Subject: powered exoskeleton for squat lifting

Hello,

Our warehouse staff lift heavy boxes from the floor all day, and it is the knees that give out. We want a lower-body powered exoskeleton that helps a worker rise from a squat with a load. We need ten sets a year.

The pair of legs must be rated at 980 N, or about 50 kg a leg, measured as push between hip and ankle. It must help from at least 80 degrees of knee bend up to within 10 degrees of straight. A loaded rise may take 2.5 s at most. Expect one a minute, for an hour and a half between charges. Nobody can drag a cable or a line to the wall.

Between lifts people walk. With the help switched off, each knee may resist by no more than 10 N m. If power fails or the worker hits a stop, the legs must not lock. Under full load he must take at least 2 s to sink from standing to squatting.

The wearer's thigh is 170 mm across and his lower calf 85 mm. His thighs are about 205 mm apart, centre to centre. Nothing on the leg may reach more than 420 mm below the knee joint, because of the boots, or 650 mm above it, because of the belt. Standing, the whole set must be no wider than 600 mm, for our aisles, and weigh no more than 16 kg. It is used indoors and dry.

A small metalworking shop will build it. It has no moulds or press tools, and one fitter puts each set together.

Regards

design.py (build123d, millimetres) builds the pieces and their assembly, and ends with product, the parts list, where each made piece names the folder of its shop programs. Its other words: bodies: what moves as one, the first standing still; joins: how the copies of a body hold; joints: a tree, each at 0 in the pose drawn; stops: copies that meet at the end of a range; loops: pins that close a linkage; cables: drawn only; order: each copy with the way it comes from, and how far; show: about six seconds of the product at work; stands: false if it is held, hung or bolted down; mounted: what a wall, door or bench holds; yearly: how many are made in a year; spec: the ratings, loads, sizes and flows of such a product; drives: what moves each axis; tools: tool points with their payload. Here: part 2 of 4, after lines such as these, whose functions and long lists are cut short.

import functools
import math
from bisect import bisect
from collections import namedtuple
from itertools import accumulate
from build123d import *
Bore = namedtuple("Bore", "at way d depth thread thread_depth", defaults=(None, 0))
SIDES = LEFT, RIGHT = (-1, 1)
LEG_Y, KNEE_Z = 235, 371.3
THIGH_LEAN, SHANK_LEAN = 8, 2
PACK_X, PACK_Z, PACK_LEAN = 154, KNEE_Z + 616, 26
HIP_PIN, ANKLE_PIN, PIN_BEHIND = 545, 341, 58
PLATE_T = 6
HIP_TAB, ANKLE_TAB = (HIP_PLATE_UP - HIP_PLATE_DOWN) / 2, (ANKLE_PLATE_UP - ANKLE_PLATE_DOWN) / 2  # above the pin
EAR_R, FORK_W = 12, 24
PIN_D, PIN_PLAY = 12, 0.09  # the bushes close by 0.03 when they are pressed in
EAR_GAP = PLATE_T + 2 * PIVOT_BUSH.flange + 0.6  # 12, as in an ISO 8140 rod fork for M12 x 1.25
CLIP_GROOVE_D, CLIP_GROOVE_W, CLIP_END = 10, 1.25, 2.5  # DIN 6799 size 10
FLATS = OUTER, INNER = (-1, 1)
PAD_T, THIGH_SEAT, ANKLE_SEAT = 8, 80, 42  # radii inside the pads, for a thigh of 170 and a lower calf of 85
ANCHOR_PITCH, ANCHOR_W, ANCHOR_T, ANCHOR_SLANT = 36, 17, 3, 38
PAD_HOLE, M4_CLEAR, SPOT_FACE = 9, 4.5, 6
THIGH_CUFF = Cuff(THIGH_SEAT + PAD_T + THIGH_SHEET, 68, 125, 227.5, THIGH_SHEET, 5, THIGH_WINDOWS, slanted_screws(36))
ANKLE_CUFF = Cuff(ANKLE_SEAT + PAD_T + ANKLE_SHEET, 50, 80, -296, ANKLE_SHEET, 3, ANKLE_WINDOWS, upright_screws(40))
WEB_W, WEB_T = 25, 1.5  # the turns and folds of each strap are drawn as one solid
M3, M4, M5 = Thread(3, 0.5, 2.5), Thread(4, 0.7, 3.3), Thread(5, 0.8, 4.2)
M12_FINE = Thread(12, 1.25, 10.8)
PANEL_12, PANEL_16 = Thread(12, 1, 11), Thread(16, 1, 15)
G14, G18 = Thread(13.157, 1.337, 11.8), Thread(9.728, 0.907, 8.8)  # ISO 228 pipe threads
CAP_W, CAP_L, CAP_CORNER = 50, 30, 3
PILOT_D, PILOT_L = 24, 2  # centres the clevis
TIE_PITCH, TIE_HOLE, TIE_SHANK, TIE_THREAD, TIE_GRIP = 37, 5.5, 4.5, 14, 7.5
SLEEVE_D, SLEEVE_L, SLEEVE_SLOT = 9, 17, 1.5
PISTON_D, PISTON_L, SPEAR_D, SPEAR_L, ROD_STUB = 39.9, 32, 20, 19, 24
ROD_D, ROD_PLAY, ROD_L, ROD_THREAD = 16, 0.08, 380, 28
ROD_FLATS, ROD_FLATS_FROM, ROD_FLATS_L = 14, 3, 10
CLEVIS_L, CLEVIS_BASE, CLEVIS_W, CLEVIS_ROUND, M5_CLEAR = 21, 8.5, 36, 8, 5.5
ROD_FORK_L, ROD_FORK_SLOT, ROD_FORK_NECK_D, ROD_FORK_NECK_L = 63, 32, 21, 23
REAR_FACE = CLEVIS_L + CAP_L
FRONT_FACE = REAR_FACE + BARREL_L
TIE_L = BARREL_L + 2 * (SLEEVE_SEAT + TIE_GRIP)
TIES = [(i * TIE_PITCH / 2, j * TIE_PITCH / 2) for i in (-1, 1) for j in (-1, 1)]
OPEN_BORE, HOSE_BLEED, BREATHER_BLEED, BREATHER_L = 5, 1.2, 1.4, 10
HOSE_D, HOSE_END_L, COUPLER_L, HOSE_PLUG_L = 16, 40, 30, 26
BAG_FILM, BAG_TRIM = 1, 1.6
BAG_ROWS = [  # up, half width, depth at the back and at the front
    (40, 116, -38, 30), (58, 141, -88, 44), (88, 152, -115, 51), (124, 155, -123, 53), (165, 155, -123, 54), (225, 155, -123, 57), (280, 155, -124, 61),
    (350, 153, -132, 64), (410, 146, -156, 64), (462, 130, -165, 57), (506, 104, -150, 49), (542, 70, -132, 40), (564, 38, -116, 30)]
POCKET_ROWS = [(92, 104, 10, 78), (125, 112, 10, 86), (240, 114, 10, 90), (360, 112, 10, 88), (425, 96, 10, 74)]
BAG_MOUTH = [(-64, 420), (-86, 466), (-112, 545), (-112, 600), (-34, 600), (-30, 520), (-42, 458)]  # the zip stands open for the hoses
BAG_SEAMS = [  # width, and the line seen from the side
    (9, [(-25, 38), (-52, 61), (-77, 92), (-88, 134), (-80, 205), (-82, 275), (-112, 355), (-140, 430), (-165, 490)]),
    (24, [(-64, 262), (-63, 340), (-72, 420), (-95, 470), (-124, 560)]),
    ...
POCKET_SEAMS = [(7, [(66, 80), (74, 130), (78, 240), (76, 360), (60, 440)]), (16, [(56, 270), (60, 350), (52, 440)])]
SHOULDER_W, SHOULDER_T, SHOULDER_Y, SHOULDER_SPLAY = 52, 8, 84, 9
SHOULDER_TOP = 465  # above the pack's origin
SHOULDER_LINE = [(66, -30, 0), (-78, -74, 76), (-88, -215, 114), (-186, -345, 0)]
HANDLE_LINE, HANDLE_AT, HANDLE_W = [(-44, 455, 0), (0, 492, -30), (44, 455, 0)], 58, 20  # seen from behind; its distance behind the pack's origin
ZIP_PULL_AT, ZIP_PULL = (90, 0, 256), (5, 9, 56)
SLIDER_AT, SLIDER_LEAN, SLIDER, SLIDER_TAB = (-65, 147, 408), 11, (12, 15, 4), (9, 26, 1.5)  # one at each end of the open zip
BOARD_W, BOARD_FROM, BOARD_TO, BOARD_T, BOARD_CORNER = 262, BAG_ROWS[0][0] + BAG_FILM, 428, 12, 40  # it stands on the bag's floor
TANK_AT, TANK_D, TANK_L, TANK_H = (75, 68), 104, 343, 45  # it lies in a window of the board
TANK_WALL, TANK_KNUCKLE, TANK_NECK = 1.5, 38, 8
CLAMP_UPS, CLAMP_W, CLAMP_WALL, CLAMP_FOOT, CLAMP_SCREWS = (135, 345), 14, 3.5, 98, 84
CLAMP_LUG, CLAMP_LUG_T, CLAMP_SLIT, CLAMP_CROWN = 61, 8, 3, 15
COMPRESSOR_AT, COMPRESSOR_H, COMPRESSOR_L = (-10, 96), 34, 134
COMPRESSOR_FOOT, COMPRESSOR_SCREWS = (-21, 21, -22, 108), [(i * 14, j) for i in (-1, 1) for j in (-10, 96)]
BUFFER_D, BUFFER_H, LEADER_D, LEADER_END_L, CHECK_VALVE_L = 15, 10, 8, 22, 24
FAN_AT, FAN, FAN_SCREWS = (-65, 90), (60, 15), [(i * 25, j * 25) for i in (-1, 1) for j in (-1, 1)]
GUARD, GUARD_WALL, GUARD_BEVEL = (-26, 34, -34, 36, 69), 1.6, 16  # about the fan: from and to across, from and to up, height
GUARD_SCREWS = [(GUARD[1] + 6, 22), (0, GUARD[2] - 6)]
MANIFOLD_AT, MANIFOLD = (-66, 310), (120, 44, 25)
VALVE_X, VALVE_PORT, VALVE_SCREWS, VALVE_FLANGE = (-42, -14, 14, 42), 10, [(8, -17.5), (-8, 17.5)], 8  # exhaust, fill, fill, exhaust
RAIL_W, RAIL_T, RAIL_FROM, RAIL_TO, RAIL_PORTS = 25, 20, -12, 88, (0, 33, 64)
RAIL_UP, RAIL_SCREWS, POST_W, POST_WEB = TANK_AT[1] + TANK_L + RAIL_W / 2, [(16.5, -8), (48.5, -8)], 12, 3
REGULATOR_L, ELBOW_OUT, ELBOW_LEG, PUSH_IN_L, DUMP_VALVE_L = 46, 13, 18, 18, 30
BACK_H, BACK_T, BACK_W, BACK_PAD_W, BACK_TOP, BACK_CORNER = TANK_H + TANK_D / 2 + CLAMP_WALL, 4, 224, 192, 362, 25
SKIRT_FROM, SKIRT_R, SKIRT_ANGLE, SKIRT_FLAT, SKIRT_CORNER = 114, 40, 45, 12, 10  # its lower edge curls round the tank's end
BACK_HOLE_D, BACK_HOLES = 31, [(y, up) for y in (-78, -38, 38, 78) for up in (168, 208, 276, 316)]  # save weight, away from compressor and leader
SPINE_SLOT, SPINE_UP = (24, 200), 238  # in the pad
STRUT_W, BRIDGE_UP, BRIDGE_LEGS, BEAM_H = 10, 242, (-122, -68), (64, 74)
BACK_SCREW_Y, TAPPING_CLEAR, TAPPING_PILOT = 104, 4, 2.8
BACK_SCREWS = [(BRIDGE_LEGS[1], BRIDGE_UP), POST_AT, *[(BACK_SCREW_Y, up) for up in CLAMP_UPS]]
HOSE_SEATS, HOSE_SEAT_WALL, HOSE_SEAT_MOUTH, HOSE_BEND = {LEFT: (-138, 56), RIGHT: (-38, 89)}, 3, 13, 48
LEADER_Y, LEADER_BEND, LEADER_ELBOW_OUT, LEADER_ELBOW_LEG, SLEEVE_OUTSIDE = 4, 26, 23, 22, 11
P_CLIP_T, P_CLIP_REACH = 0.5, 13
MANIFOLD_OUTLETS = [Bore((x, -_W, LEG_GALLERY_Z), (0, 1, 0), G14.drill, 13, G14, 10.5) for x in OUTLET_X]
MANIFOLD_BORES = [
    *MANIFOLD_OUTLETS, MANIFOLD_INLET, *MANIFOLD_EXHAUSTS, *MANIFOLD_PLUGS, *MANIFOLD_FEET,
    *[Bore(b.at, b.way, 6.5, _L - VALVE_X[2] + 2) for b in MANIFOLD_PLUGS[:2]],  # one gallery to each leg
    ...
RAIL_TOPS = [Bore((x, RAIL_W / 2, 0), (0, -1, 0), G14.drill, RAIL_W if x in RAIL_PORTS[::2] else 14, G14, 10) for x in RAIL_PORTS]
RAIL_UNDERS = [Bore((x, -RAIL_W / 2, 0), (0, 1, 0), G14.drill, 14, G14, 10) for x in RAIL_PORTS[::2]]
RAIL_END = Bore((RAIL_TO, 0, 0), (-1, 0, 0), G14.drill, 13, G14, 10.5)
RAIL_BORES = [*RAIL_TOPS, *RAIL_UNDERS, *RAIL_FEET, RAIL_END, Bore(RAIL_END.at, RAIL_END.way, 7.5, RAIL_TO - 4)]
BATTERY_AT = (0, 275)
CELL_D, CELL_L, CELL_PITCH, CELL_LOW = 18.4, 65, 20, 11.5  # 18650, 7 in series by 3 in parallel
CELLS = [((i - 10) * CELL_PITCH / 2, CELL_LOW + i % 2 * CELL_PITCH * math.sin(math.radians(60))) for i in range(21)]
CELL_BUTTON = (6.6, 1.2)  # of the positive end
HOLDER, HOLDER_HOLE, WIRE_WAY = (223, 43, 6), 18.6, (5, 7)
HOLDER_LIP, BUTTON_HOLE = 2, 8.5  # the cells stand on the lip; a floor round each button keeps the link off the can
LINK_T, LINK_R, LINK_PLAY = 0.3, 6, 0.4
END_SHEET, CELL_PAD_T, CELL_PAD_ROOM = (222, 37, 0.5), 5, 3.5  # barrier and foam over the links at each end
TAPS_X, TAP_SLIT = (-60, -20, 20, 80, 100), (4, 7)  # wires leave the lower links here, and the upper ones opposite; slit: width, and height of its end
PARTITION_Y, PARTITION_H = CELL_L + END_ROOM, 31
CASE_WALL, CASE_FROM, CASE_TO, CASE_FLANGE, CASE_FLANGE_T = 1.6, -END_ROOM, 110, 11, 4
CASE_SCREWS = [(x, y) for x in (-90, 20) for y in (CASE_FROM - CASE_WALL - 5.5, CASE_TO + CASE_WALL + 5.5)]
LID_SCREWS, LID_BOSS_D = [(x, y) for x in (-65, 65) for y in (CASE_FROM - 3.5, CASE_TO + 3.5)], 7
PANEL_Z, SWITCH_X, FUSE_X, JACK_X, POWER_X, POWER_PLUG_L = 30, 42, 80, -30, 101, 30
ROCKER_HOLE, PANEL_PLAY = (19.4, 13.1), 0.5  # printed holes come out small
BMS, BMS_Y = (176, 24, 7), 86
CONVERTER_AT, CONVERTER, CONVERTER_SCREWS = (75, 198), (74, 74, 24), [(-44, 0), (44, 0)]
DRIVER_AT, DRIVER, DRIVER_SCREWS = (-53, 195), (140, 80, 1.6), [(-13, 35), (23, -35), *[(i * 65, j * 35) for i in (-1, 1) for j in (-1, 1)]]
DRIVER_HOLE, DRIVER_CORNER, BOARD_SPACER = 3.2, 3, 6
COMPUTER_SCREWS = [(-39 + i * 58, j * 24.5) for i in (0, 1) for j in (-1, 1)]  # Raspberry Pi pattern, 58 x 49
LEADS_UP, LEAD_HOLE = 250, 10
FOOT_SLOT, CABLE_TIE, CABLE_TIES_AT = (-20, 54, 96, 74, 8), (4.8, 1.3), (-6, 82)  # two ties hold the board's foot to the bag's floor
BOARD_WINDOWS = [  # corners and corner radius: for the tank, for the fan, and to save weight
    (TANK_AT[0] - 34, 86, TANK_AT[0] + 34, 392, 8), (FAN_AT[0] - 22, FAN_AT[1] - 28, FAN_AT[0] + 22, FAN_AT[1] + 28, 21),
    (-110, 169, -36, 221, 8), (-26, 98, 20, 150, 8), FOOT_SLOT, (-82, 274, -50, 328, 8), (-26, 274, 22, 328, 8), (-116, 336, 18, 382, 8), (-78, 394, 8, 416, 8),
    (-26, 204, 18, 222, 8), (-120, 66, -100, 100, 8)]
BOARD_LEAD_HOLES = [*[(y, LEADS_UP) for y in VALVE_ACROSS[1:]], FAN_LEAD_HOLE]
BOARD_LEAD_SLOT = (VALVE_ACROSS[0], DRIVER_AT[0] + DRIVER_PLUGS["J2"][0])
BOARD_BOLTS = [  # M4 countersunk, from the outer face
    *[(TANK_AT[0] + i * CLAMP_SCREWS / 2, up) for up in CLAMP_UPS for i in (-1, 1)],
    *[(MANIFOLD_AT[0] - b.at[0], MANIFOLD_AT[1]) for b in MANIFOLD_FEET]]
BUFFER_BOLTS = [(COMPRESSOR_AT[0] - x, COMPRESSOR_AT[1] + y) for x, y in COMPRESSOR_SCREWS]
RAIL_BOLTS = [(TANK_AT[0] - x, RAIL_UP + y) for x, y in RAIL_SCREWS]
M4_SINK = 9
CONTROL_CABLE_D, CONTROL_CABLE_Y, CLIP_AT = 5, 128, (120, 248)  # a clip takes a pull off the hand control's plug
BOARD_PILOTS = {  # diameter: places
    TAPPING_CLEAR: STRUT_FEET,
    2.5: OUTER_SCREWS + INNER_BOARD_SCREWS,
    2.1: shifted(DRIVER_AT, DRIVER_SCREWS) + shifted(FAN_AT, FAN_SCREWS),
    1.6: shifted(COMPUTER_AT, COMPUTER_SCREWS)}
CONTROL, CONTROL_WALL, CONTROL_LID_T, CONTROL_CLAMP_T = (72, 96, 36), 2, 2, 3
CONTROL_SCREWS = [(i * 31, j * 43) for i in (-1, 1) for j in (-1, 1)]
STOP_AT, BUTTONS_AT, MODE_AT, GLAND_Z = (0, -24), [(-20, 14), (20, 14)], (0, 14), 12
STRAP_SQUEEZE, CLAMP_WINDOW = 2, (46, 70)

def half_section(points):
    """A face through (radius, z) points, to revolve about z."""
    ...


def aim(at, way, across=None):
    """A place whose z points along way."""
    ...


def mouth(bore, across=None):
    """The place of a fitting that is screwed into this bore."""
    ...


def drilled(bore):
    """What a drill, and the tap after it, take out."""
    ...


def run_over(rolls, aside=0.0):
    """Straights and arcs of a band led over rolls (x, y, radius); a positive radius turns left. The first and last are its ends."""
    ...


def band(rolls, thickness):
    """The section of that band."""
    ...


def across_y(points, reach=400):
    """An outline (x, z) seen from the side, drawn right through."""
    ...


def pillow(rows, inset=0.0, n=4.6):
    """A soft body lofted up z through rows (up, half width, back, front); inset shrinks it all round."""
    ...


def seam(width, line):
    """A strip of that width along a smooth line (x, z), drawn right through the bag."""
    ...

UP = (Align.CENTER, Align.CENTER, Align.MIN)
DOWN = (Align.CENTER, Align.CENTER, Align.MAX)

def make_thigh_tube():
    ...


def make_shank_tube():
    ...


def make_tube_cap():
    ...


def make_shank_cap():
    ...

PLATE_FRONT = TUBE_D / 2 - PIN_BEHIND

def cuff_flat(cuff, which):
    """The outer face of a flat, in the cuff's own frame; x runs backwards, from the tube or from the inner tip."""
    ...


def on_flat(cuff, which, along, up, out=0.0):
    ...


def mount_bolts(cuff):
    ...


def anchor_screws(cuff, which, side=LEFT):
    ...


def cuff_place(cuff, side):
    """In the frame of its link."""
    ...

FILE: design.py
PISTON_BORE = Bore((0, 0, -PISTON_L / 2 - SPEAR_L), (0, 0, 1), M12_FINE.drill, ROD_STUB + 5, M12_FINE, ROD_STUB + 2)


def make_piston():
    """A cushion spear stands on each face."""
    with BuildPart() as piston:
        Cylinder(PISTON_D / 2, PISTON_L)
        Cylinder(SPEAR_D / 2, PISTON_L + 2 * SPEAR_L)
        add(drilled(PISTON_BORE), mode=Mode.SUBTRACT)
    return piston.part


def make_piston_rod():
    """From the shoulder behind its outer thread."""
    r, end = ROD_D / 2, M12_FINE.d / 2
    with BuildPart() as rod:
        revolve(half_section([(0, -ROD_THREAD), (end - 1, -ROD_THREAD), (end, 1 - ROD_THREAD), (end, 0), (r - 0.7, 0), (r, 2), (r, ROD_L), (0, ROD_L)]), Axis.Z)
        with Locations((0, 0, ROD_L)):
            Cylinder(end, ROD_STUB, align=UP)
        with Locations(*[(0, s * (ROD_FLATS / 2 + 2), ROD_FLATS_FROM) for s in SIDES]):
            Box(ROD_D, 4, ROD_FLATS_L, align=UP, mode=Mode.SUBTRACT)
    return rod.part


def make_tie_rod():
    with BuildPart() as rod:
        Cylinder(TIE_SHANK / 2, TIE_L, align=UP)
        with Locations((0, 0, 0), (0, 0, TIE_L - TIE_THREAD)):
            Cylinder(M5.d / 2, TIE_THREAD, align=UP)
    return rod.part


def make_sleeve_nut():
    """Takes the tie rod at z = 0, and a mounting screw at its slotted end."""
    with BuildPart() as nut:
        Cylinder(SLEEVE_D / 2, SLEEVE_L, align=UP)
        chamfer(nut.edges().filter_by(GeomType.CIRCLE).sort_by(Axis.Z)[-1], 0.4)
        Hole(M5.d / 2)
        with Locations((0, 0, SLEEVE_L)):
            Box(2 * SLEEVE_D, SLEEVE_SLOT, 2 * SLEEVE_SLOT, mode=Mode.SUBTRACT)
    return nut.part


def make_rear_clevis():
    with BuildPart() as clevis:
        with BuildSketch(Plane.XZ) as ear:
            with Locations((0, -CLEVIS_L)):
                Rectangle(2 * EAR_R, CLEVIS_L + EAR_R, align=(Align.CENTER, Align.MIN))
            fillet(ear.vertices().group_by(Axis.Y)[-1], CLEVIS_ROUND)
            Circle(PIN_D / 2, mode=Mode.SUBTRACT)
        extrude(amount=CLEVIS_W / 2, both=True)
        Box(CAP_W, EAR_GAP, 2 * CLEVIS_L, mode=Mode.SUBTRACT)
        with BuildSketch(Plane.XY.offset(-CLEVIS_L)):
            RectangleRounded(CAP_W, CAP_W, CAP_CORNER)
            with Locations(*TIES):
                Circle(M5_CLEAR / 2, mode=Mode.SUBTRACT)
        extrude(amount=CLEVIS_BASE)
        with Locations((0, 0, -CLEVIS_L)):
            Cylinder((PILOT_D - 0.2) / 2, PILOT_L, align=DOWN)
    return clevis.part


ROD_FORK_NECK = [(ROD_FORK_NECK_D / 2 - 1, ROD_FORK_L), (ROD_FORK_NECK_D / 2, ROD_FORK_L - 1), (ROD_FORK_NECK_D / 2, ROD_FORK_L - ROD_FORK_NECK_L + 3), (18, ROD_FORK_L - ROD_FORK_NECK_L - 2)]
ROD_FORK_BORE = Bore((0, 0, ROD_FORK_L), (0, 0, -1), M12_FINE.drill, ROD_FORK_L - ROD_FORK_SLOT + 1, M12_FINE, 25)


def make_rod_fork():
    with BuildPart() as fork:
        with BuildSketch(Plane.XZ):
            Circle(EAR_R)
            Rectangle(2 * EAR_R, ROD_FORK_L, align=(Align.CENTER, Align.MIN))
            Circle(PIN_D / 2, mode=Mode.SUBTRACT)
        extrude(amount=FORK_W / 2, both=True)
        revolve(half_section([(0, ROD_FORK_L), *ROD_FORK_NECK, (18, -20), (0, -20)]), Axis.Z, mode=Mode.INTERSECT)
        with Locations((0, 0, ROD_FORK_SLOT)):
            Box(40, EAR_GAP, 60, align=DOWN, mode=Mode.SUBTRACT)
        add(drilled(ROD_FORK_BORE), mode=Mode.SUBTRACT)
    return fork.part


# ================================================================ standard parts
def make_screw(d, length, head_d, head_h, key, style="cap"):
    r, head = d / 2, head_d / 2
    tip = [(0, -length), (0.3, -length), (r, 0.8 * d - length)] if style == "tapping" else [(0, -length), (r * 0.8, -length), (r, d * 0.1 - length)]
    top = {"cap": [(r, 0), (head, 0), (head, head_h * 0.9), (head * 0.9, head_h), (0, head_h)], "sunk": [(r, -head_h), (head, 0), (0, 0)]}
    dome = [(r, 0), (head, 0), (head, head_h * 0.2), (head * 0.86, head_h * 0.55), (head * 0.55, head_h), (0, head_h)]
    with BuildPart() as screw:
        revolve(half_section(tip + top.get(style, dome)), Axis.Z)
        with BuildSketch(Plane.XY.offset(0 if style == "sunk" else head_h)):
            if style == "tapping":
                Rectangle(key, key / 4)
                Rectangle(key / 4, key)
            else:
                RegularPolygon(key / 2, 6, major_radius=False)
        extrude(amount=-head_h * 0.55, mode=Mode.SUBTRACT)
    return screw.part


def make_nut(d, flats, height, collar=0):
    with BuildPart() as nut:
        with BuildSketch():
            RegularPolygon(flats / 2, 6, major_radius=False)
        extrude(amount=height)
        if collar:
            Cylinder(flats * 0.45, height + collar, align=UP)
        Hole(d / 2)
    return nut.part


def make_insert(d, outside, length):
    with BuildPart() as insert:
        Cylinder(outside / 2, length, align=DOWN)
        Hole(d / 2)
    return insert.part


def make_o_ring(bore, cord):
    with BuildPart() as ring:
        Torus((bore + cord) / 2, cord / 2)
    return ring.part


def make_e_clip():
    with BuildPart() as clip:
        with BuildSketch():
            Circle(10)
            Circle(CLIP_GROOVE_D / 2, mode=Mode.SUBTRACT)
            Polygon((0, 4.2), (3, 4.2), (11, 5), (11, -5), (3, -4.2), (0, -4.2), align=None, mode=Mode.SUBTRACT)
        extrude(amount=1.2)
    return clip.part


def make_fitting(thread, length, flats, collar, outline=(), passage=0):
    """A threaded fitting that seats on z = 0: a hexagon, a turned body above it, and a passage."""
    with BuildPart() as fitting:
        Cylinder(thread.d / 2, length, align=DOWN)
        with BuildSketch():
            RegularPolygon(flats / 2, 6, major_radius=False)
        extrude(amount=collar)
        if outline:
            revolve(half_section([(0, collar), *outline, (0, outline[-1][1])]), Axis.Z)
        if passage:
            Hole(passage / 2)
    return fitting.part


def make_hose_end():
    """G1/4 tail with its ferrule crimped on a 9.5 bore hose; the excess-flow poppet in its bore is left out"""
    with BuildPart() as end:
        revolve(half_section([(0, -9), (G14.d / 2, -9), (G14.d / 2, 0), (7.5, 0), (7.5, 1.5), (6, 2), (6, 15), (8.4, 16), (8.8, 18), (8.8, 22), (8.3, 23), (8.8, 24), (8.8, 29),
                              (8.3, 30), (8.8, 31), (8.8, HOSE_END_L), (0, HOSE_END_L)]), Axis.Z)
        with BuildSketch(Plane.XY.offset(8)):
            RegularPolygon(8.5, 6, major_radius=False)
        extrude(amount=6)
        Hole(OPEN_BORE / 2)
    return end.part


def make_coupler():
    """Its sleeve is drawn back to free the plug."""
    return make_fitting(G14, 9, 17, 8, [(7.5, 8), (7.5, 13), (8.5, 13), (8.5, COUPLER_L - 1), (7.5, COUPLER_L)], 5)


def make_hose_plug():
    """What stands out of the coupler: it swivels there, and its ferrule is crimped on the hose."""
    with BuildPart() as plug:
        revolve(half_section([(2.5, 0), (5, 0), (5, 4), (8.8, 5), (8.8, 12), (8.3, 13), (8.8, 14), (8.8, HOSE_PLUG_L), (2.5, HOSE_PLUG_L)]), Axis.Z)
    return plug.part


CHECK_INLET = Bore((0, 0, CHECK_VALVE_L), (0, 0, -1), G18.drill, 10, G18, 8.5)


def make_check_valve():
    """The stub at its side is the unloader's vent."""
    with BuildPart() as valve:
        add(make_fitting(G14, 9, 16, CHECK_VALVE_L, passage=4))
        with Locations(aim((0, 7, 9), (0, 1, 0))):
            Cylinder(3.5, 6, align=UP)
        add(drilled(CHECK_INLET), mode=Mode.SUBTRACT)
    return valve.part


def make_buffer():
    with BuildPart() as buffer:
        Cylinder(BUFFER_D / 2, BUFFER_H, align=UP)
        Cylinder(M4.d / 2, BUFFER_H + 8, align=UP)
        Cylinder(M4.d / 2, 6, align=UP, mode=Mode.SUBTRACT)
    return buffer.part


def make_fan():
    """It blows along z; frame and rotor are drawn as one."""
    wide, high = FAN
    with BuildPart() as fan:
        with BuildSketch():
            RectangleRounded(wide, wide, 4)
            Circle(wide / 2 - 1.5, mode=Mode.SUBTRACT)
            with Locations(*FAN_SCREWS):
                Circle(1.7, mode=Mode.SUBTRACT)
        extrude(amount=high)
        Cylinder(13, high, align=UP)
        with Locations((0, 0, high - 1)), PolarLocations(0, 2, 45, 180):
            Box(wide, 3, 2)
        with Locations((0, 0, 6.5)), PolarLocations(19, 7):
            Box(15, 13, 1, rotation=(40, 0, 0))
    return fan.part


def make_power_plug():
    """Its ring is screwed onto the socket."""
    with BuildPart() as plug:
        revolve(half_section([(PANEL_12.d / 2, 3), (7.5, 3), (7.5, 14), (6.5, 15), (5.5, POWER_PLUG_L), (0, POWER_PLUG_L), (0, 10), (PANEL_12.d / 2, 10)]), Axis.Z)
    return plug.part


def make_plug(thread, length, proud, key, passage=0):
    with BuildPart() as plug:
        revolve(half_section([(0, -length), (thread.d / 2, -length), (thread.d / 2, 0), (thread.d / 2 + 1.5, 0), (thread.d / 2 + 1.5, proud), (0, proud)]), Axis.Z)
        with BuildSketch(Plane.XY.offset(proud)):
            RegularPolygon(key / 2, 6, major_radius=False)
        extrude(amount=-4, mode=Mode.SUBTRACT)
        if passage:
            Hole(passage / 2)
    return plug.part


def make_cushion_needle():
    with BuildPart() as needle:
        revolve(half_section([(0, -1), (M5.d / 2, -1), (M5.d / 2, -6.5), (1.4, -7), (0.4, -11), (0, -11)]), Axis.Z)
        Box(M5.d + 1, 0.8, 4.4, mode=Mode.SUBTRACT)
    return needle.part


DUMP_OUTLET = Bore((0, 0, DUMP_VALVE_L), (0, 0, -1), G18.drill, 10, G18, 8.5)


def make_dump_valve():
    """Shut; the slide on its lever is drawn back to turn it."""
    with BuildPart() as valve:
        add(make_fitting(G14, 9, 17, 22, [(7, 22), (7, DUMP_VALVE_L)], 5))
        with Locations((0, 9, 12)):
            Cylinder(4, 8, rotation=(90, 0, 0))
        with Locations((9, 15, 12)):
            Box(26, 4, 8)
        with Locations((9, 14, 12)):
            Box(6, 8, 10)
        add(drilled(DUMP_OUTLET), mode=Mode.SUBTRACT)
    return valve.part


def make_pressure_switch():
    with BuildPart() as switch:
        add(make_fitting(G14, 9, 17, 7, [(11, 7), (11, 30), (9, 33)]))
        with Locations((0, 0, 33)):
            Box(12, 7, 6, align=UP)
    return switch.part


def make_elbow(out, leg):
    """It swivels on its G1/8 tail; its leg points along x."""
    with BuildPart() as elbow:
        add(make_fitting(G18, 7, 13, 5, [(5.5, 5), (5.5, out + 6)]))
        with Locations(aim((0, 0, out), (1, 0, 0))):
            Cylinder(5, leg, align=UP)
            Cylinder(2, leg, align=UP, mode=Mode.SUBTRACT)
        Cylinder(2.2, 2 * out + 5, mode=Mode.SUBTRACT)
    return elbow.part


REGULATOR_OUTLET = Bore((0, 0, REGULATOR_L), (0, 0, -1), G18.drill, 10, G18, 8.5)


def make_regulator():
    """On its inlet nipple; the knob points along y, the filter's bowl hangs below, and the gauge looks along -x."""
    middle = (6 + REGULATOR_L) / 2
    with BuildPart() as regulator:
        add(make_fitting(G14, 9, 17, 6, passage=6))
        with BuildSketch(Plane.XZ.offset(14)):
            with Locations((0, middle)):
                RectangleRounded(34, REGULATOR_L - 6, 6)
        extrude(amount=-28)
        with Locations(aim((0, 14, middle), (0, 1, 0))):
            Cylinder(15, 20, align=UP)
            Cylinder(12.5, 42, align=UP)
        with Locations(aim((0, -14, middle), (0, -1, 0))):
            Cylinder(12.5, 36, align=UP)
            Cylinder(4, 44, align=UP)
        with Locations(aim((-17, 0, middle), (-1, 0, 0))):
            Cylinder(5, 8, align=UP)
            with Locations((0, 0, 8)):
                Cylinder(16, 16, align=UP)
            with Locations((0, 0, 23)):
                Cylinder(14, 1, align=UP, mode=Mode.SUBTRACT)
        add(drilled(REGULATOR_OUTLET), mode=Mode.SUBTRACT)
    return regulator.part


def make_valve(port):
    """2/2 flange valve; its inlet is at +y, and its coil turns on the stem to lead the wires any way."""
    with BuildPart() as valve:
        with BuildSketch():
            RectangleRounded(25, 43, 3)
            with Locations(*VALVE_SCREWS):
                Circle(1.7, mode=Mode.SUBTRACT)
        extrude(amount=VALVE_FLANGE)
        with BuildSketch(Plane.XY.offset(VALVE_FLANGE)):
            RectangleRounded(22, 27, 4)
        extrude(amount=32)
        Cylinder(5.5, 45, align=UP)
        with Locations(aim((-3, 21.5, VALVE_FLANGE / 2), (0, 1, 0))):
            Cylinder(2.5, 2, align=UP)  # manual override
        with Locations(*[aim((0, s * VALVE_PORT, 0), (0, 0, -1)) for s in SIDES]):
            CounterBoreHole(port / 2, 3.6, 1.15, 6)
    return valve.part


TANK_DRAIN = Bore((0, 0, 0), (0, 0, 1), G14.drill, TANK_NECK + 6, G14, 9.5)


def make_tank():
    r, bore, low, high = TANK_D / 2, TANK_D / 2 - TANK_WALL, TANK_NECK, TANK_L - TANK_NECK
    with BuildPart() as tank:
        with BuildSketch(Plane.XZ) as wall:
            Polygon((4, 0), (10, 0), (10, low), (r, low), (r, high), (10, high), (10, TANK_L), (G14.d / 2, TANK_L), (G14.d / 2, TANK_L + 9), (4, TANK_L + 9),
                    (4, high - TANK_WALL), (bore, high - TANK_WALL), (bore, low + TANK_WALL), (4, low + TANK_WALL), align=None)
            fillet(wall.vertices().filter_by_position(Axis.X, r - 0.1, r + 0.1), TANK_KNUCKLE)
            fillet(wall.vertices().filter_by_position(Axis.X, bore - 0.1, bore + 0.1), TANK_KNUCKLE - TANK_WALL)
        revolve(axis=Axis.Z)
        Cylinder(10, TANK_NECK + 4, align=UP)
        add(drilled(TANK_DRAIN), mode=Mode.SUBTRACT)
    return tank.part


COMPRESSOR_OUTLET = Bore((50, 19, COMPRESSOR_H), (0, -1, 0), G18.drill, 10, G18, 8.5)
COMPRESSOR_FEET = [Bore((x, y, 0), (0, 0, 1), M4.drill, 10.5, M4, 9.5) for x, y in COMPRESSOR_SCREWS]


def make_compressor():
    """On its foot, below the crank: the motor lies along y and the finned cylinder along x."""
    x0, x1, y0, y1 = COMPRESSOR_FOOT
    with BuildPart() as compressor:
        with Locations(((x0 + x1) / 2, (y0 + y1) / 2, 0)):
            Box(x1 - x0, y1 - y0, 12, align=UP)
        with Locations(aim((0, -22, COMPRESSOR_H), (0, 1, 0))):
            Cylinder(28, 46, align=UP)
            Cylinder(25, COMPRESSOR_L + 16, align=UP)
            Cylinder(10, COMPRESSOR_L + 22, align=UP)
        with Locations(aim((0, 0, COMPRESSOR_H), (1, 0, 0), (0, 1, 0))):
            Cylinder(14, 50, align=UP)
            with Locations(*[(0, 0, 29 + 4.5 * k) for k in range(3)]):
                Cylinder(19, 2, align=UP)
            with Locations((0, 0, 42)):
                Box(38, 38, 17, align=UP)
            with Locations((-25, 0, 50)):
                Cylinder(7, 12, rotation=(0, 90, 0))  # intake filter
        for bore in (COMPRESSOR_OUTLET, *COMPRESSOR_FEET):
            add(drilled(bore), mode=Mode.SUBTRACT)
    return compressor.part


def make_cell():
    r, button, shoulder = CELL_D / 2, CELL_BUTTON[0] / 2, CELL_L - CELL_BUTTON[1]
    with BuildPart() as cell:
        revolve(half_section([(0, 0), (r - 0.4, 0), (r, 0.5), (r, shoulder - 0.5), (r - 0.4, shoulder), (button, shoulder), (button, CELL_L), (0, CELL_L)]), Axis.Z)
    return cell.part


def make_protection_board():
    with BuildPart() as board:
        Box(BMS[0], BMS[1], BMS[2], align=UP)
    return board.part


def make_converter():
    wide, long, high = CONVERTER
    with BuildPart() as converter:
        with BuildSketch():
            RectangleRounded(wide + 24, 30, 5)
            with Locations(*CONVERTER_SCREWS):
                Circle(2, mode=Mode.SUBTRACT)
        extrude(amount=CASE_FLANGE_T)
        Box(wide, long, high, align=UP)
        with Locations((6, -10, high)), GridLocations(7, 1, 7, 1):
            Box(3.5, long - 20, 12, mode=Mode.SUBTRACT)
    return converter.part


def make_cable_clip():
    """About its screw; the hood presses the cable onto the board."""
    reach, r = CONTROL_CABLE_Y - CLIP_AT[0], CONTROL_CABLE_D / 2
    with BuildPart() as clip:
        with BuildSketch(Plane.XZ):
            with Locations((reach / 2 - 2.5, 0)):
                Rectangle(reach + 5, CASE_FLANGE_T, align=(Align.CENTER, Align.MIN))
            with Locations((reach, r)):
                Circle(r + 1.5)
                Circle(r, mode=Mode.SUBTRACT)
            with Locations((reach, 0)):
                Rectangle(2 * r, 2 * r, mode=Mode.SUBTRACT)
                Rectangle(4 * r, 2 * r, align=(Align.CENTER, Align.MAX), mode=Mode.SUBTRACT)
        extrude(amount=5, both=True)
        Hole(2)
    return clip.part


def make_leader_clip():
    """A steel P-clip, about its screw; its loop lies towards -x."""
    r = SLEEVE_OUTSIDE / 2 + P_CLIP_T
    with BuildPart() as clip:
        with BuildSketch(Plane.XZ):
            with Locations((-P_CLIP_REACH, 0)):
                Rectangle(P_CLIP_REACH + STRUT_W / 2, 2 * P_CLIP_T, align=Align.MIN)
            with Locations((-P_CLIP_REACH, r)):
                Circle(r)
                Circle(SLEEVE_OUTSIDE / 2, mode=Mode.SUBTRACT)
        extrude(amount=STRUT_W / 2, both=True)
        Hole(TAPPING_CLEAR / 2)
    return clip.part


def make_leader_sleeve():
    """From the pack's origin, along the leader between its two ferrules."""
    with BuildPart() as sleeve:
        with BuildLine() as path:
            FilletPolyline(*LEADER_LINE, radius=LEADER_BEND)
        with BuildSketch(Plane(origin=LEADER_LINE[0], z_dir=Vector(LEADER_LINE[1]) - Vector(LEADER_LINE[0]))):
            Circle(SLEEVE_OUTSIDE / 2)
            Circle(LEADER_D / 2 + 0.1, mode=Mode.SUBTRACT)
        sweep(path=path.wire())
    return sleeve.part


def make_cable_tie():
    """Drawn tight round the board's foot and the bag's floor, which lies on z = 0; its tail is cut off."""
    (wide, thick), high = CABLE_TIE, FOOT_SLOT[1] - BAG_ROWS[0][0]
    with BuildPart() as tie:
        with BuildSketch(Plane.XZ):
            with Locations((0, high / 2)):
                RectangleRounded(BOARD_T + 2 * thick, high + 2 * thick, thick)
                Rectangle(BOARD_T, high, mode=Mode.SUBTRACT)
        extrude(amount=wide / 2, both=True)
        with Locations((BOARD_T / 2 + 2, 0, high / 2)):
            Box(4, wide + 2.5, 5)
    return tie.part


def make_computer():
    with BuildPart() as computer:
        with BuildSketch():
            RectangleRounded(85, 56, 3)
            with Locations(*COMPUTER_SCREWS):
                Circle(1.35, mode=Mode.SUBTRACT)
        extrude(amount=1.6)
        for x, y, size in ((-10, 24.5, (51, 5, 10)), (36, 19, (17, 13, 17)), (36, 1, (17, 13, 17)), (34, -17.5, (21, 16, 15)), (-14, 2, (14, 14, 3.5)),
                           (-10.5, -23, (15, 11, 8)), (-32, -25.5, (8, 6, 4.5)), (14, 5, (9, 9, 2.6))):
            with Locations((x, y)):
                Box(*size, align=UP)
    return computer.part

def make_rocker_switch():
    with BuildPart() as switch:
        Box(19, 12.7, 11, align=DOWN)
        Box(21, 15, 2, align=UP)
        with GridLocations(7, 1, 2, 1):
            Box(0.8, 4.8, 17.1, align=DOWN)
        with BuildSketch(Plane.XZ):
            Polygon((-8.3, 2), (8.3, 2), (8.3, 5), (-8.3, 3), align=None)
        extrude(amount=5, both=True)
    return switch.part


def make_panel_part(outline, socket=0):
    """A turned button, holder or socket whose panel face is z = 0."""
    with BuildPart() as part:
        revolve(half_section([(0, outline[0][1]), *outline, (0, outline[-1][1])]), Axis.Z)
        if socket:
            with Locations((0, 0, outline[-1][1])):
                Hole(socket / 2, 10)
    return part.part


# ================================================================ made pieces of the pack
def make_mounting_board():
    """z = 0 is the wearer's side."""
    with BuildPart() as board:
        with BuildSketch():
            with Locations((0, (BOARD_FROM + BOARD_TO) / 2)):
                RectangleRounded(BOARD_W, BOARD_TO - BOARD_FROM, BOARD_CORNER)
            with Locations(*BOARD_LEAD_HOLES):
                Circle(LEAD_HOLE / 2, mode=Mode.SUBTRACT)
            with Locations((sum(BOARD_LEAD_SLOT) / 2, LEADS_UP)):
                SlotCenterToCenter(BOARD_LEAD_SLOT[1] - BOARD_LEAD_SLOT[0], LEAD_HOLE, mode=Mode.SUBTRACT)
            for x0, y0, x1, y1, corner in BOARD_WINDOWS:
                with Locations((x0, y0)):
                    RectangleRounded(x1 - x0, y1 - y0, corner, align=Align.MIN, mode=Mode.SUBTRACT)
            for d, spots in BOARD_PILOTS.items():
                with Locations(*spots):
                    Circle(d / 2, mode=Mode.SUBTRACT)
        extrude(amount=BOARD_T)
        with Locations(*[(x, y, BOARD_T) for x, y in BOARD_BOLTS + BUFFER_BOLTS + RAIL_BOLTS]):
            CounterSinkHole(M4_CLEAR / 2, M4_SINK / 2, counter_sink_angle=90)
    return board.part


def make_tank_clamp():
    """A slit collar on a foot, about the tank's axis; the board lies towards -y, and the back plate on its flat crown."""
    r, screw = TANK_D / 2, BACK_SCREW_Y - TANK_AT[0]
    with BuildPart() as clamp:
        with BuildSketch():
            Circle(r + CLAMP_WALL)
            with Locations((0, -TANK_H)):
                Rectangle(CLAMP_FOOT, 22, align=(Align.CENTER, Align.MIN))
            with Locations((CLAMP_LUG - 2, 0)):
                RectangleRounded(14, 2 * CLAMP_LUG_T + CLAMP_SLIT, 2)
            with Locations((0, r + CLAMP_WALL)):
                Rectangle(screw + STRUT_W / 2, CLAMP_CROWN, align=(Align.MIN, Align.MAX))
            Circle(r, mode=Mode.SUBTRACT)
            Rectangle(2 * r, CLAMP_SLIT, align=(Align.MIN, Align.CENTER), mode=Mode.SUBTRACT)
        extrude(amount=CLAMP_W / 2, both=True)
        with Locations(aim((CLAMP_LUG, 0, 0), (0, 1, 0))):
            Hole(M4_CLEAR / 2, 12)
        with Locations(*[aim((s * CLAMP_SCREWS / 2, -TANK_H, 0), (0, -1, 0)) for s in SIDES]):
            Hole(2.5, 9.5)
        with Locations(aim((screw, r + CLAMP_WALL, 0), (0, 1, 0))):
            Hole(TAPPING_PILOT / 2, 9.6)
    return clamp.part


def make_hose_bridge():
    """x runs across and y up from the board. Each hose snaps into a seat, and the leader's clip is screwed to the end of the beam."""
    (low, high), clip, seat = BEAM_H, LEADER_Y - P_CLIP_REACH, HOSE_D / 2 + HOSE_SEAT_WALL
    (left, left_h), (right, right_h) = HOSE_SEATS[LEFT], HOSE_SEATS[RIGHT]
    with BuildPart() as bridge:
        with BuildSketch():
            for y, height in zip(BRIDGE_LEGS, (high, BACK_H)):
                with Locations((y, 0)):
                    Rectangle(STRUT_W, height, align=(Align.CENTER, Align.MIN))
            with Locations((BRIDGE_LEGS[0], low)):
                Rectangle(clip + STRUT_W / 2 - BRIDGE_LEGS[0], high - low, align=Align.MIN)
            with Locations((left, left_h)):
                Circle(seat)
                Rectangle(BRIDGE_LEGS[0] - left, STRUT_W, align=(Align.MIN, Align.CENTER))
                Rectangle(2 * seat, HOSE_SEAT_MOUTH, align=(Align.MAX, Align.CENTER), mode=Mode.SUBTRACT)
            with Locations((right, right_h)):
                Circle(seat)
                Rectangle(STRUT_W, right_h - high, align=(Align.CENTER, Align.MAX))
                Rectangle(HOSE_SEAT_MOUTH, 2 * seat, align=(Align.CENTER, Align.MIN), mode=Mode.SUBTRACT)
            with Locations(*HOSE_SEATS.values()):
                Circle(HOSE_D / 2, mode=Mode.SUBTRACT)
        extrude(amount=STRUT_W / 2, both=True)
        with Locations(*[aim((y, 0, 0), (0, -1, 0)) for y in BRIDGE_LEGS], aim((BRIDGE_LEGS[1], BACK_H, 0), (0, 1, 0)), aim((clip, high, 0), (0, 1, 0))):
            Hole(TAPPING_PILOT / 2, 15)
    return bridge.part


def make_plate_post():
    with BuildPart() as post:
        Box(STRUT_W, STRUT_W, BACK_H, align=UP)
        with Locations(FLIP, Pos(0, 0, BACK_H)):
            Hole(TAPPING_PILOT / 2, 15)
    return post.part


def make_back_layer(width, under, thickness):
    """Plate or pad, lying this far over the plate's inner face; y runs up the board."""
    middle, turn = under + thickness / 2, math.radians(SKIRT_ANGLE)
    r = SKIRT_R + middle
    tip = (SKIRT_FROM - r * math.sin(turn) - SKIRT_FLAT * math.cos(turn), r * math.cos(turn) - SKIRT_R - SKIRT_FLAT * math.sin(turn), 0)
    with BuildPart() as layer:
        extrude(band([(BACK_TOP, middle, 0), (SKIRT_FROM, -SKIRT_R, r), tip], thickness).moved(Plane.YZ.location), width / 2, both=True)
        for end, corner in ((-1, BACK_CORNER), (0, SKIRT_CORNER)):
            fillet(layer.edges().filter_by(lambda e: abs(e.length - thickness) < 0.01).group_by(Axis.Y)[end], corner)
    return layer.part


def make_back_plate():
    with BuildPart() as plate:
        add(make_back_layer(BACK_W, 0, BACK_T))
        for d, spots in ((TAPPING_CLEAR, BACK_SCREWS), (BACK_HOLE_D, BACK_HOLES)):
            with Locations(*[(-y, up) for y, up in spots]):
                Hole(d / 2)
    return plate.part


def make_back_pad():
    """A slot leaves the spine free, and a hole one of the plate's screws."""
    with BuildPart() as pad:
        add(make_back_layer(BACK_PAD_W, BACK_T, PAD_T))
        with BuildSketch():
            with Locations((0, SPINE_UP)):
                SlotOverall(*SPINE_SLOT[::-1], rotation=90)
            with Locations((-BRIDGE_LEGS[1], BRIDGE_UP)):
                Circle(PAD_HOLE / 2)
        extrude(amount=BACK_T + PAD_T, mode=Mode.SUBTRACT)
    return pad.part


def make_valve_manifold():
    with BuildPart() as manifold:
        Box(*MANIFOLD, align=UP)
        for bore in MANIFOLD_BORES:
            add(drilled(bore), mode=Mode.SUBTRACT)
    return manifold.part


def make_air_rail():
    with BuildPart() as rail:
        with Locations(((RAIL_FROM + RAIL_TO) / 2, 0, 0)):
            Box(RAIL_TO - RAIL_FROM, RAIL_W, RAIL_T)
        for bore in RAIL_BORES:
            add(drilled(bore), mode=Mode.SUBTRACT)
    return rail.part


def make_rail_post():
    """Stands on the board under the rail, so that a knock on the valves doesn't reach the tank's neck."""
    with BuildPart() as post:
        with BuildSketch():
            Rectangle(RAIL_SCREWS[1][0] - RAIL_SCREWS[0][0], POST_WEB)
            with GridLocations(RAIL_SCREWS[1][0] - RAIL_SCREWS[0][0], 1, 2, 1):
                Circle(POST_W / 2)
                Circle(M4_CLEAR / 2, mode=Mode.SUBTRACT)
        extrude(amount=TANK_H - RAIL_T / 2)
    return post.part


def make_compressor_guard():
    """Keeps the bag off the hot head, and turns the fan's air up along the motor."""
    x0, x1, y0, y1, high = GUARD
    with BuildPart() as guard:
        with BuildSketch(Plane.YZ.offset(x0)):
            Polygon((y0, 0), (y1, 0), (y1, high), (y0 + GUARD_BEVEL, high), (y0, high - GUARD_BEVEL), align=None)
        extrude(amount=x1 - x0)
        offset(amount=-GUARD_WALL, openings=[guard.faces().sort_by(Axis.X)[0], guard.faces().sort_by(Axis.Y)[-1], guard.faces().sort_by(Axis.Z)[0]], kind=Kind.INTERSECTION)
        with BuildSketch():
            with Locations(*GUARD_SCREWS):
                Rectangle(13, 13)
                Circle(2, mode=Mode.SUBTRACT)
        extrude(amount=CASE_FLANGE_T)
    return guard.part


def link_outline(cells, reach):
    """Round neighbouring cells."""
    corners = [cells[0], cells[::2][-1], cells[1::2][-1], cells[1]] if len(cells) > 3 else [cells[0], cells[2], cells[1]]
    with BuildSketch() as outline:
        Polygon(*corners, align=None)
        offset(amount=reach)
    return outline.sketch


def make_holder(first_plus):
    """The cells' ends lie on z = 0, under the lip, and each link in a window of it. Every second group of three, from this one, shows its buttons."""
    wide, high, deep = HOLDER
    plus = [cell for k, cell in enumerate(CELLS) if k // 3 % 2 == first_plus]
    with BuildPart() as holder:
        with BuildSketch(Plane.XY.offset(-deep)):
            with Locations((0, high / 2)):
                RectangleRounded(wide, high, 3)
            with Locations(*[(x, high) for x, _ in CELLS[::2]]):
                RectangleRounded(WIRE_WAY[0], 2 * WIRE_WAY[1], 2, mode=Mode.SUBTRACT)
        extrude(amount=deep + HOLDER_LIP)
        with Locations(*[cell for cell in CELLS if cell not in plus]):
            Cylinder(HOLDER_HOLE / 2, deep, align=DOWN, mode=Mode.SUBTRACT)
        with Locations(*[Pos(x, y, -deep) * FLIP for x, y in plus]):
            CounterBoreHole(BUTTON_HOLE / 2, HOLDER_HOLE / 2, deep - CELL_BUTTON[1], deep)
        for first in range(0, len(CELLS), 6):
            extrude(link_outline(CELLS[first:first + 6], LINK_R + LINK_PLAY), HOLDER_LIP, (0, 0, 1), mode=Mode.SUBTRACT)
    return holder.part


def make_cell_holder():
    return make_holder(0)


def make_top_holder():
    return make_holder(1)


def make_end_cover(thickness):
    """Over the links, with a slit for each wire."""
    wide, high, _ = END_SHEET
    with BuildPart() as cover:
        with BuildSketch():
            with Locations((0, high / 2)):
                RectangleRounded(wide, high, 3)
            with Locations(*[(x, TAP_SLIT[1]) for x in TAPS_X]):
                RectangleRounded(TAP_SLIT[0], high, 1.5, align=(Align.CENTER, Align.MIN), mode=Mode.SUBTRACT)
        extrude(amount=thickness)
    return cover.part


def make_end_sheet():
    return make_end_cover(END_SHEET[2])


def make_cell_pad():
    return make_end_cover(CELL_PAD_T)


def make_link(cells):
    """A plate over neighbouring cells, about their middle."""
    middle = sum((Vector(*c) for c in cells), Vector()) / len(cells)
    with BuildPart() as link:
        extrude(link_outline([Vector(*c) - middle for c in cells], LINK_R), LINK_T / 2, both=True)
    return link.part


def make_series_link():
    return make_link(CELLS[:6])


def make_end_link():
    return make_link(CELLS[:3])


CASE_W, CASE_L, CASE_MIDDLE = HOLDER[0] + 0.8, CASE_TO - CASE_FROM, (CASE_TO + CASE_FROM) / 2


def case_outline():
    with BuildSketch() as outline:
        with Locations((0, CASE_MIDDLE)):
            RectangleRounded(CASE_W + 2 * CASE_WALL, CASE_L + 2 * CASE_WALL, 3 + CASE_WALL)
        with Locations(*LID_SCREWS):
            Circle(LID_BOSS_D / 2 + 0.2)
    return outline.sketch


def make_battery_case():
    """A tub, wired while its lid is off; the cells begin at y = 0 and are held by a partition, and switch, fuse and both sockets sit in the top wall."""
    high = HOLDER[1]
    with BuildPart() as case:
        extrude(case_outline().moved(Pos(0, 0, -CASE_WALL)), high + CASE_WALL)
        with BuildSketch(Plane.XY.offset(-CASE_WALL)):
            with Locations(*CASE_SCREWS):
                Rectangle(14, CASE_FLANGE + 1)
                Circle(2, mode=Mode.SUBTRACT)
        extrude(amount=CASE_FLANGE_T)
        with BuildSketch():
            with Locations((0, CASE_MIDDLE)):
                RectangleRounded(CASE_W, CASE_L, 3)
        extrude(amount=high, mode=Mode.SUBTRACT)
        with Locations((0, PARTITION_Y + CASE_WALL / 2)):
            Box(CASE_W, CASE_WALL, PARTITION_H, align=UP)
        with Locations(*[(x, y, high) for x, y in LID_SCREWS]):
            Hole(1.2, 14)
        with BuildSketch(Plane.XZ.offset(-CASE_TO + 1)):
            with Locations((SWITCH_X, PANEL_Z)):
                Rectangle(*ROCKER_HOLE)
            with Locations((FUSE_X, PANEL_Z), (POWER_X, PANEL_Z)):
                Circle((PANEL_12.d + PANEL_PLAY) / 2)
            with Locations((JACK_X, PANEL_Z)):
                Circle((8 + PANEL_PLAY) / 2)
        extrude(amount=-CASE_WALL - 2, mode=Mode.SUBTRACT)
    return case.part


def make_battery_lid():
    """It bears on the cell holders."""
    with BuildPart() as lid:
        extrude(case_outline(), CASE_WALL)
        with Locations(*[(x, PARTITION_Y + CASE_WALL + 0.2) for x in range(-72, 73, 36)]):
            Box(3, 6, HOLDER[1] - PARTITION_H + 4, align=(Align.CENTER, Align.MIN, Align.MAX))  # ribs behind the partition
        with Locations(*LID_SCREWS):
            Hole(1.7)
    return lid.part


def make_driver_board():
    with BuildPart() as board:
        with BuildSketch():
            RectangleRounded(DRIVER[0], DRIVER[1], DRIVER_CORNER)
            with Locations(*DRIVER_SCREWS):
                Circle(DRIVER_HOLE / 2, mode=Mode.SUBTRACT)
        extrude(amount=DRIVER[2])
    return board.part


def make_control_case():
    wide, long, high = CONTROL
    with BuildPart() as case:
        with BuildSketch():
            RectangleRounded(wide, long, 5)
        extrude(amount=high)
        chamfer(case.edges().group_by(Axis.Z)[-1], 1.2)
        with BuildSketch():
            Rectangle(wide - 2 * CONTROL_WALL, long - 2 * CONTROL_WALL)
            with Locations(*CONTROL_SCREWS):
                RectangleRounded(10, 10, 3, mode=Mode.SUBTRACT)
        extrude(amount=high - CONTROL_WALL, mode=Mode.SUBTRACT)
        with Locations(*CONTROL_SCREWS):
            Hole(2, 8)
        with BuildSketch(Plane.XY.offset(high)):
            with Locations(STOP_AT):
                Circle((PANEL_16.d + PANEL_PLAY) / 2)
            with Locations(*BUTTONS_AT):
                Circle((PANEL_12.d + PANEL_PLAY) / 2)
            with Locations(MODE_AT):
                Rectangle(*ROCKER_HOLE[::-1])
        extrude(amount=-CONTROL_WALL, mode=Mode.SUBTRACT)
        with Locations(aim((0, long / 2, GLAND_Z), (0, 1, 0))):
            Hole((PANEL_12.d + PANEL_PLAY) / 2, CONTROL_WALL + 1)
    return case.part


def make_control_lid():
    with BuildPart() as lid:
        with BuildSketch():
            RectangleRounded(CONTROL[0], CONTROL[1], 5)
            with Locations(*CONTROL_SCREWS):
                Circle(1.7, mode=Mode.SUBTRACT)
        extrude(amount=CONTROL_LID_T)
    return lid.part


def make_control_clamp():
    """Squeezes the shoulder strap against the lid."""
    with BuildPart() as clamp:
        with BuildSketch():
            RectangleRounded(CONTROL[0], CONTROL[1], 5)
            RectangleRounded(*CLAMP_WINDOW, 8, mode=Mode.SUBTRACT)
            with Locations(*CONTROL_SCREWS):
                Circle(1.7, mode=Mode.SUBTRACT)
        extrude(amount=CONTROL_CLAMP_T + SHOULDER_T - STRAP_SQUEEZE)
        with Locations((0, 0, CONTROL_CLAMP_T)):
            Box(SHOULDER_W + 1, 2 * CONTROL[1], SHOULDER_T, align=UP, mode=Mode.SUBTRACT)
    return clamp.part


# ================================================================ backpack, sewn of clear film
BAG, POCKET = tuple(BAG_ROWS), tuple(POCKET_ROWS)
CONTROL_PORT = ((-150, 84, 448), (-1, 0, 0))  # for the hand control's cable
BAG_VENTS, BAG_VENT_D = [(40, 24 * k, up) for k in range(-4, 5) for up in (54, 76)], 16  # the fan draws through them, past computer and converter; warm air leaves by the open zip
DRAIN_PORT, DRAIN_PORT_D = (-BOARD_T / 2 - TANK_H, TANK_AT[0], 46), 20  # a key reaches the tank's drain plug through it


def make_bag():
    with BuildPart() as bag:
        add(pillow(BAG))
        add(pillow(BAG, BAG_FILM), mode=Mode.SUBTRACT)
        add(across_y(BAG_MOUTH), mode=Mode.SUBTRACT)
        with Locations(aim(*CONTROL_PORT)):
            Cylinder(7, 50, mode=Mode.SUBTRACT)
        with Locations(*[aim(spot, (1, 0, 0)) for spot in BAG_VENTS]):
            Cylinder(BAG_VENT_D / 2, 30, mode=Mode.SUBTRACT)
        with Locations(DRAIN_PORT):
            Cylinder(DRAIN_PORT_D / 2, 36, mode=Mode.SUBTRACT)
        with Locations(*[(s * (BOARD_T + CABLE_TIE[1]) / 2, y, BOARD_FROM) for s in SIDES for y in CABLE_TIES_AT]):
            Box(CABLE_TIE[1], CABLE_TIE[0], 4, mode=Mode.SUBTRACT)
    return bag.part


def make_bag_pocket():
    with BuildPart() as pocket:
        add(pillow(POCKET))
        add(pillow(POCKET, BAG_FILM), mode=Mode.SUBTRACT)
        add(pillow(BAG), mode=Mode.SUBTRACT)
    return pocket.part


def make_binding(rows, seams, *less):
    """Black tape and zips that lie on the film."""
    with BuildPart() as binding:
        for width, line in seams:
            add(seam(width, line))
        add(pillow(rows, -BAG_TRIM), mode=Mode.INTERSECT)
        for body in (pillow(rows), *less):
            add(body, mode=Mode.SUBTRACT)
    return binding.part


def make_zip_slider():
    """It lies on the tape, z = 0; its tab hangs towards -y."""
    wide, long, high = SLIDER
    with BuildPart() as slider:
        with BuildSketch() as body:
            Trapezoid(wide, long, 80, rotation=180)
            fillet(body.vertices(), 2)
        extrude(amount=high)
        with BuildSketch(Plane.XY.offset(high)):
            with Locations((0, (long - SLIDER_TAB[1]) / 2 - 3)):
                RectangleRounded(*SLIDER_TAB[:2], 3)
            with Locations((0, long - SLIDER_TAB[1] - 2)):
                RectangleRounded(5, 9, 2, mode=Mode.SUBTRACT)
        extrude(amount=SLIDER_TAB[2])
        Box(3, 9, high + 3, align=UP)
    return slider.part


def make_bag_binding():
    depth, half, up = SLIDER_AT
    with BuildPart() as binding:
        add(make_binding(BAG, BAG_SEAMS, across_y(BAG_MOUTH)))
        with Locations(*[Pos(depth, s * half, up) * Rot(0, 0, 90 + 90 * s) * Rot(90 - SLIDER_LEAN, 0, 0) for s in SIDES]):
            add(make_zip_slider())
    return binding.part


def make_bag_handle():
    """Level, from the pack's origin."""
    with BuildPart() as handle:
        extrude(band(HANDLE_LINE, 3).moved(Plane.YZ.offset(HANDLE_AT).location), HANDLE_W / 2, both=True)
        add(pillow(BAG, -BAG_TRIM).moved(Rot(0, PACK_LEAN, 0)), mode=Mode.SUBTRACT)
    return handle.part


def make_zip_pull():
    """It hangs from its slider on the pocket, at half the pack's lean."""
    with BuildPart() as pull:
        with Locations(ZIP_PULL_AT):
            Box(14, 12, 22)
            with Locations(Pos(7, 0, 0) * Rot(0, -PACK_LEAN / 2, 0)):
                Box(*ZIP_PULL, align=DOWN)
        add(pillow(POCKET), mode=Mode.SUBTRACT)
    return pull.part


def make_pocket_binding():
    return make_binding(POCKET, POCKET_SEAMS, pillow(BAG, -BAG_TRIM))


SHOULDER_PLANE = Pos(0, -SHOULDER_Y, SHOULDER_TOP) * Rot(90 - SHOULDER_SPLAY, 0, 0)  # of the left strap, level, from the pack's origin


def make_shoulder_strap():
    """The left one, padded over the shoulder, with its webbing down to the bag's lower corner."""
    end = (SHOULDER_PLANE * Pos(*SHOULDER_LINE[-1][:2], 12)).position
    corners = [end + Vector(-4, 2, 14), Vector(-143, -168, 38), Vector(-94, -170, -26), Vector(-22, -130, 96)]
    with BuildPart() as strap:
        extrude(band(SHOULDER_LINE, SHOULDER_T).moved(SHOULDER_PLANE), SHOULDER_W / 2, both=True)
        for a, b in zip(corners, corners[1:]):
            with BuildSketch(Plane(origin=(a + b) / 2, x_dir=b - a, z_dir=(b - a).cross(Vector(0, 1, 0).cross(b - a)))):
                SlotCenterToCenter((b - a).length, 18)
            extrude(amount=WEB_T / 2, both=True)
        add(pillow(BAG).moved(Rot(0, PACK_LEAN, 0)), mode=Mode.SUBTRACT)
    return strap.part


# ================================================================ places
def thigh(side):
    return Pos(0, side * LEG_Y, KNEE_Z) * Rot(0, THIGH_LEAN, 0)


def shank(side):
    return Pos(0, side * LEG_Y, KNEE_Z) * Rot(0, -SHANK_LEAN, 0)


def upper_pin(side):
    return thigh(side) * Pos(PIN_BEHIND, 0, HIP_PIN)


def lower_pin(side):
    return shank(side) * Pos(PIN_BEHIND, 0, -ANKLE_PIN)


PIN_TO_PIN = upper_pin(LEFT).position - lower_pin(LEFT).position
CYLINDER_LEAN = math.degrees(math.atan2(PIN_TO_PIN.X, PIN_TO_PIN.Z))


def cylinder(side, depth=0):
    return Pos(upper_pin(side).position) * Rot(0, CYLINDER_LEAN, 0) * Pos(0, 0, -depth)


def rod(side, height=0):
    return cylinder(side, PIN_TO_PIN.length - height)


def caps(side):
    """The rear one, then the front one."""
    return cylinder(side, REAR_FACE) * Rot(180, 0, 0), cylinder(side, FRONT_FACE)


def cuffs(side):
    return (THIGH_CUFF, thigh(side) * cuff_place(THIGH_CUFF, side)), (ANKLE_CUFF, shank(side) * cuff_place(ANKLE_CUFF, side))


def mount_place(side, k):
    cuff, place = cuffs(side)[k]
    return place * cuff_flat(cuff, OUTER).location


def cuff_screw_places(side, k):
    """Two to each strap anchor, from outside; then those to the mount, from inside."""
    cuff, place = cuffs(side)[k]
    anchors = [on_flat(cuff, which, *screw, WEB_T + ANCHOR_T).location for which in FLATS for screw in anchor_screws(cuff, which, side)]
    return [place * spot for spot in anchors + [on_flat(cuff, OUTER, *bolt, -cuff.sheet).location * FLIP for bolt in mount_bolts(cuff)]]


def sideways(y, way):
    """On a hinge's axis, looking along it."""
    return aim((0, y, 0), (0, way, 0), (1, 0, 0))


FLIP, UPRIGHT, TURNED = Rot(180, 0, 0), Rot(90, 0, 0), Rot(0, 180, 0)
PACK = Pos(PACK_X, 0, PACK_Z) * Rot(0, PACK_LEAN, 0)
HARNESS = Pos(PACK_X, 0, PACK_Z)


def inner(across, up, high=0):
    """On the board's face towards the wearer."""
    return PACK * aim((-BOARD_T / 2 - high, across, up), (-1, 0, 0), (0, -1, 0))


def outer(across, up, high=0):
    return PACK * aim((BOARD_T / 2 + high, across, up), (1, 0, 0), (0, 1, 0))


def in_pack(place, *at):
    return tuple((PACK.inverse() * place * Pos(*at)).position)


def over_board(across, high, up):
    """On the wearer's side, as depth, across and up."""
    return -BOARD_T / 2 - high, across, up


MANIFOLD_ON, COMPRESSOR_ON, FAN_ON, BATTERY_ON = inner(*MANIFOLD_AT), inner(*COMPRESSOR_AT, BUFFER_H), inner(*FAN_AT), outer(*BATTERY_AT, CASE_WALL)
TANK_ON, RAIL_ON = inner(*TANK_AT, TANK_H) * Rot(-90, 0, 0), inner(TANK_AT[0], RAIL_UP, TANK_H)
REGULATOR_ON, CHECK_VALVE_ON = RAIL_ON * mouth(RAIL_END, (0, 0, -1)), RAIL_ON * mouth(RAIL_UNDERS[1], (1, 0, 0))
ELBOW_ON = REGULATOR_ON * mouth(REGULATOR_OUTLET, (0, -1, 0))
DUMP_VALVE_ON = RAIL_ON * mouth(RAIL_TOPS[2], (1, 0, 0))  # under the zip, with its lever towards the board
LEADER_ELBOW_ON, LEADER_END_ON = COMPRESSOR_ON * mouth(COMPRESSOR_OUTLET, (-4, 0, 5)), CHECK_VALVE_ON * mouth(CHECK_INLET)
LEADER_H = BEAM_H[1] + P_CLIP_T + SLEEVE_OUTSIDE / 2
LEADER_LINE = [in_pack(LEADER_ELBOW_ON, LEADER_ELBOW_LEG, 0, LEADER_ELBOW_OUT), in_pack(LEADER_ELBOW_ON, 51, 0, LEADER_ELBOW_OUT),
               over_board(LEADER_Y, LEADER_H, 170), over_board(LEADER_Y, LEADER_H, 290), in_pack(LEADER_END_ON, 0, 0, LEADER_END_L + 20), in_pack(LEADER_END_ON, 0, 0, LEADER_END_L)]
LEADER_CLIP_ON = inner(LEADER_Y - P_CLIP_REACH, BRIDGE_UP, BEAM_H[1])
COUPLERS_ON = [MANIFOLD_ON * mouth(bore, (1, 0, 0)) for bore in MANIFOLD_OUTLETS]
VALVES_ON = [MANIFOLD_ON * Pos(x, 0, MANIFOLD[2]) * Rot(0, 0, 180 * (x in VALVE_X[::3])) for x in VALVE_X]  # an exhaust valve's inlet faces the leg's gallery
CLAMPS_ON = [inner(TANK_AT[0], up, TANK_H) * UPRIGHT * TURNED for up in CLAMP_UPS]
HOLDERS_ON = [BATTERY_ON * UPRIGHT, BATTERY_ON * Pos(0, CELL_L) * UPRIGHT * TURNED]
CELLS_ON = [BATTERY_ON * aim((x, CELL_L * (1 - i // 3 % 2), z), (0, 2 * (i // 3 % 2) - 1, 0)) for i, (x, z) in enumerate(CELLS)]
CHEST = run_over(SHOULDER_LINE)[2]
CONTROL_ON = HARNESS * Pos(0, SHOULDER_Y, SHOULDER_TOP) * Rot(90 + SHOULDER_SPLAY, 0, 0) * aim(CHEST @ 0.5, (CHEST % 0).cross(Vector(0, 0, 1)), (0, 0, 1)) * Pos(0, 0, SHOULDER_T / 2 + CONTROL_LID_T)
CONTROL_BACK = CONTROL_LID_T + SHOULDER_T - STRAP_SQUEEZE + CONTROL_CLAMP_T


def link_place(first, count):
    """Links lie on the cells' ends; the pack's minus is the upper end of the first three."""
    cells, upper = CELLS[first:first + count], (first // 3 % 2 == 1) or (first, count) == (0, 3)
    x, z = (sum(c[k] for c in cells) / count for k in (0, 1))
    return BATTERY_ON * Pos(x, CELL_L + LINK_T / 2 if upper else -LINK_T / 2, z) * Rot(-90 if first % 2 else 90, 0, 0)


def on_panel(x):
    return BATTERY_ON * aim((x, CASE_TO + CASE_WALL, PANEL_Z), (0, 1, 0), (1, 0, 0))


def bead_places(side):
    """Both sides of the hip plate, then of the ankle plate."""
    tabs = upper_pin(side) * Pos(PLATE_FRONT, 0, HIP_TAB), lower_pin(side) * Pos(PLATE_FRONT, 0, ANKLE_TAB)
    return [tab * Rot(turn, 0, 0) * Pos(0, PLATE_T / 2) for tab in tabs for turn in (0, 180)]


if __name__ == "__main__":
    thigh_tube, shank_tube, tube_cap, shank_cap = make_thigh_tube(), make_shank_tube(), make_tube_cap(), make_shank_cap()
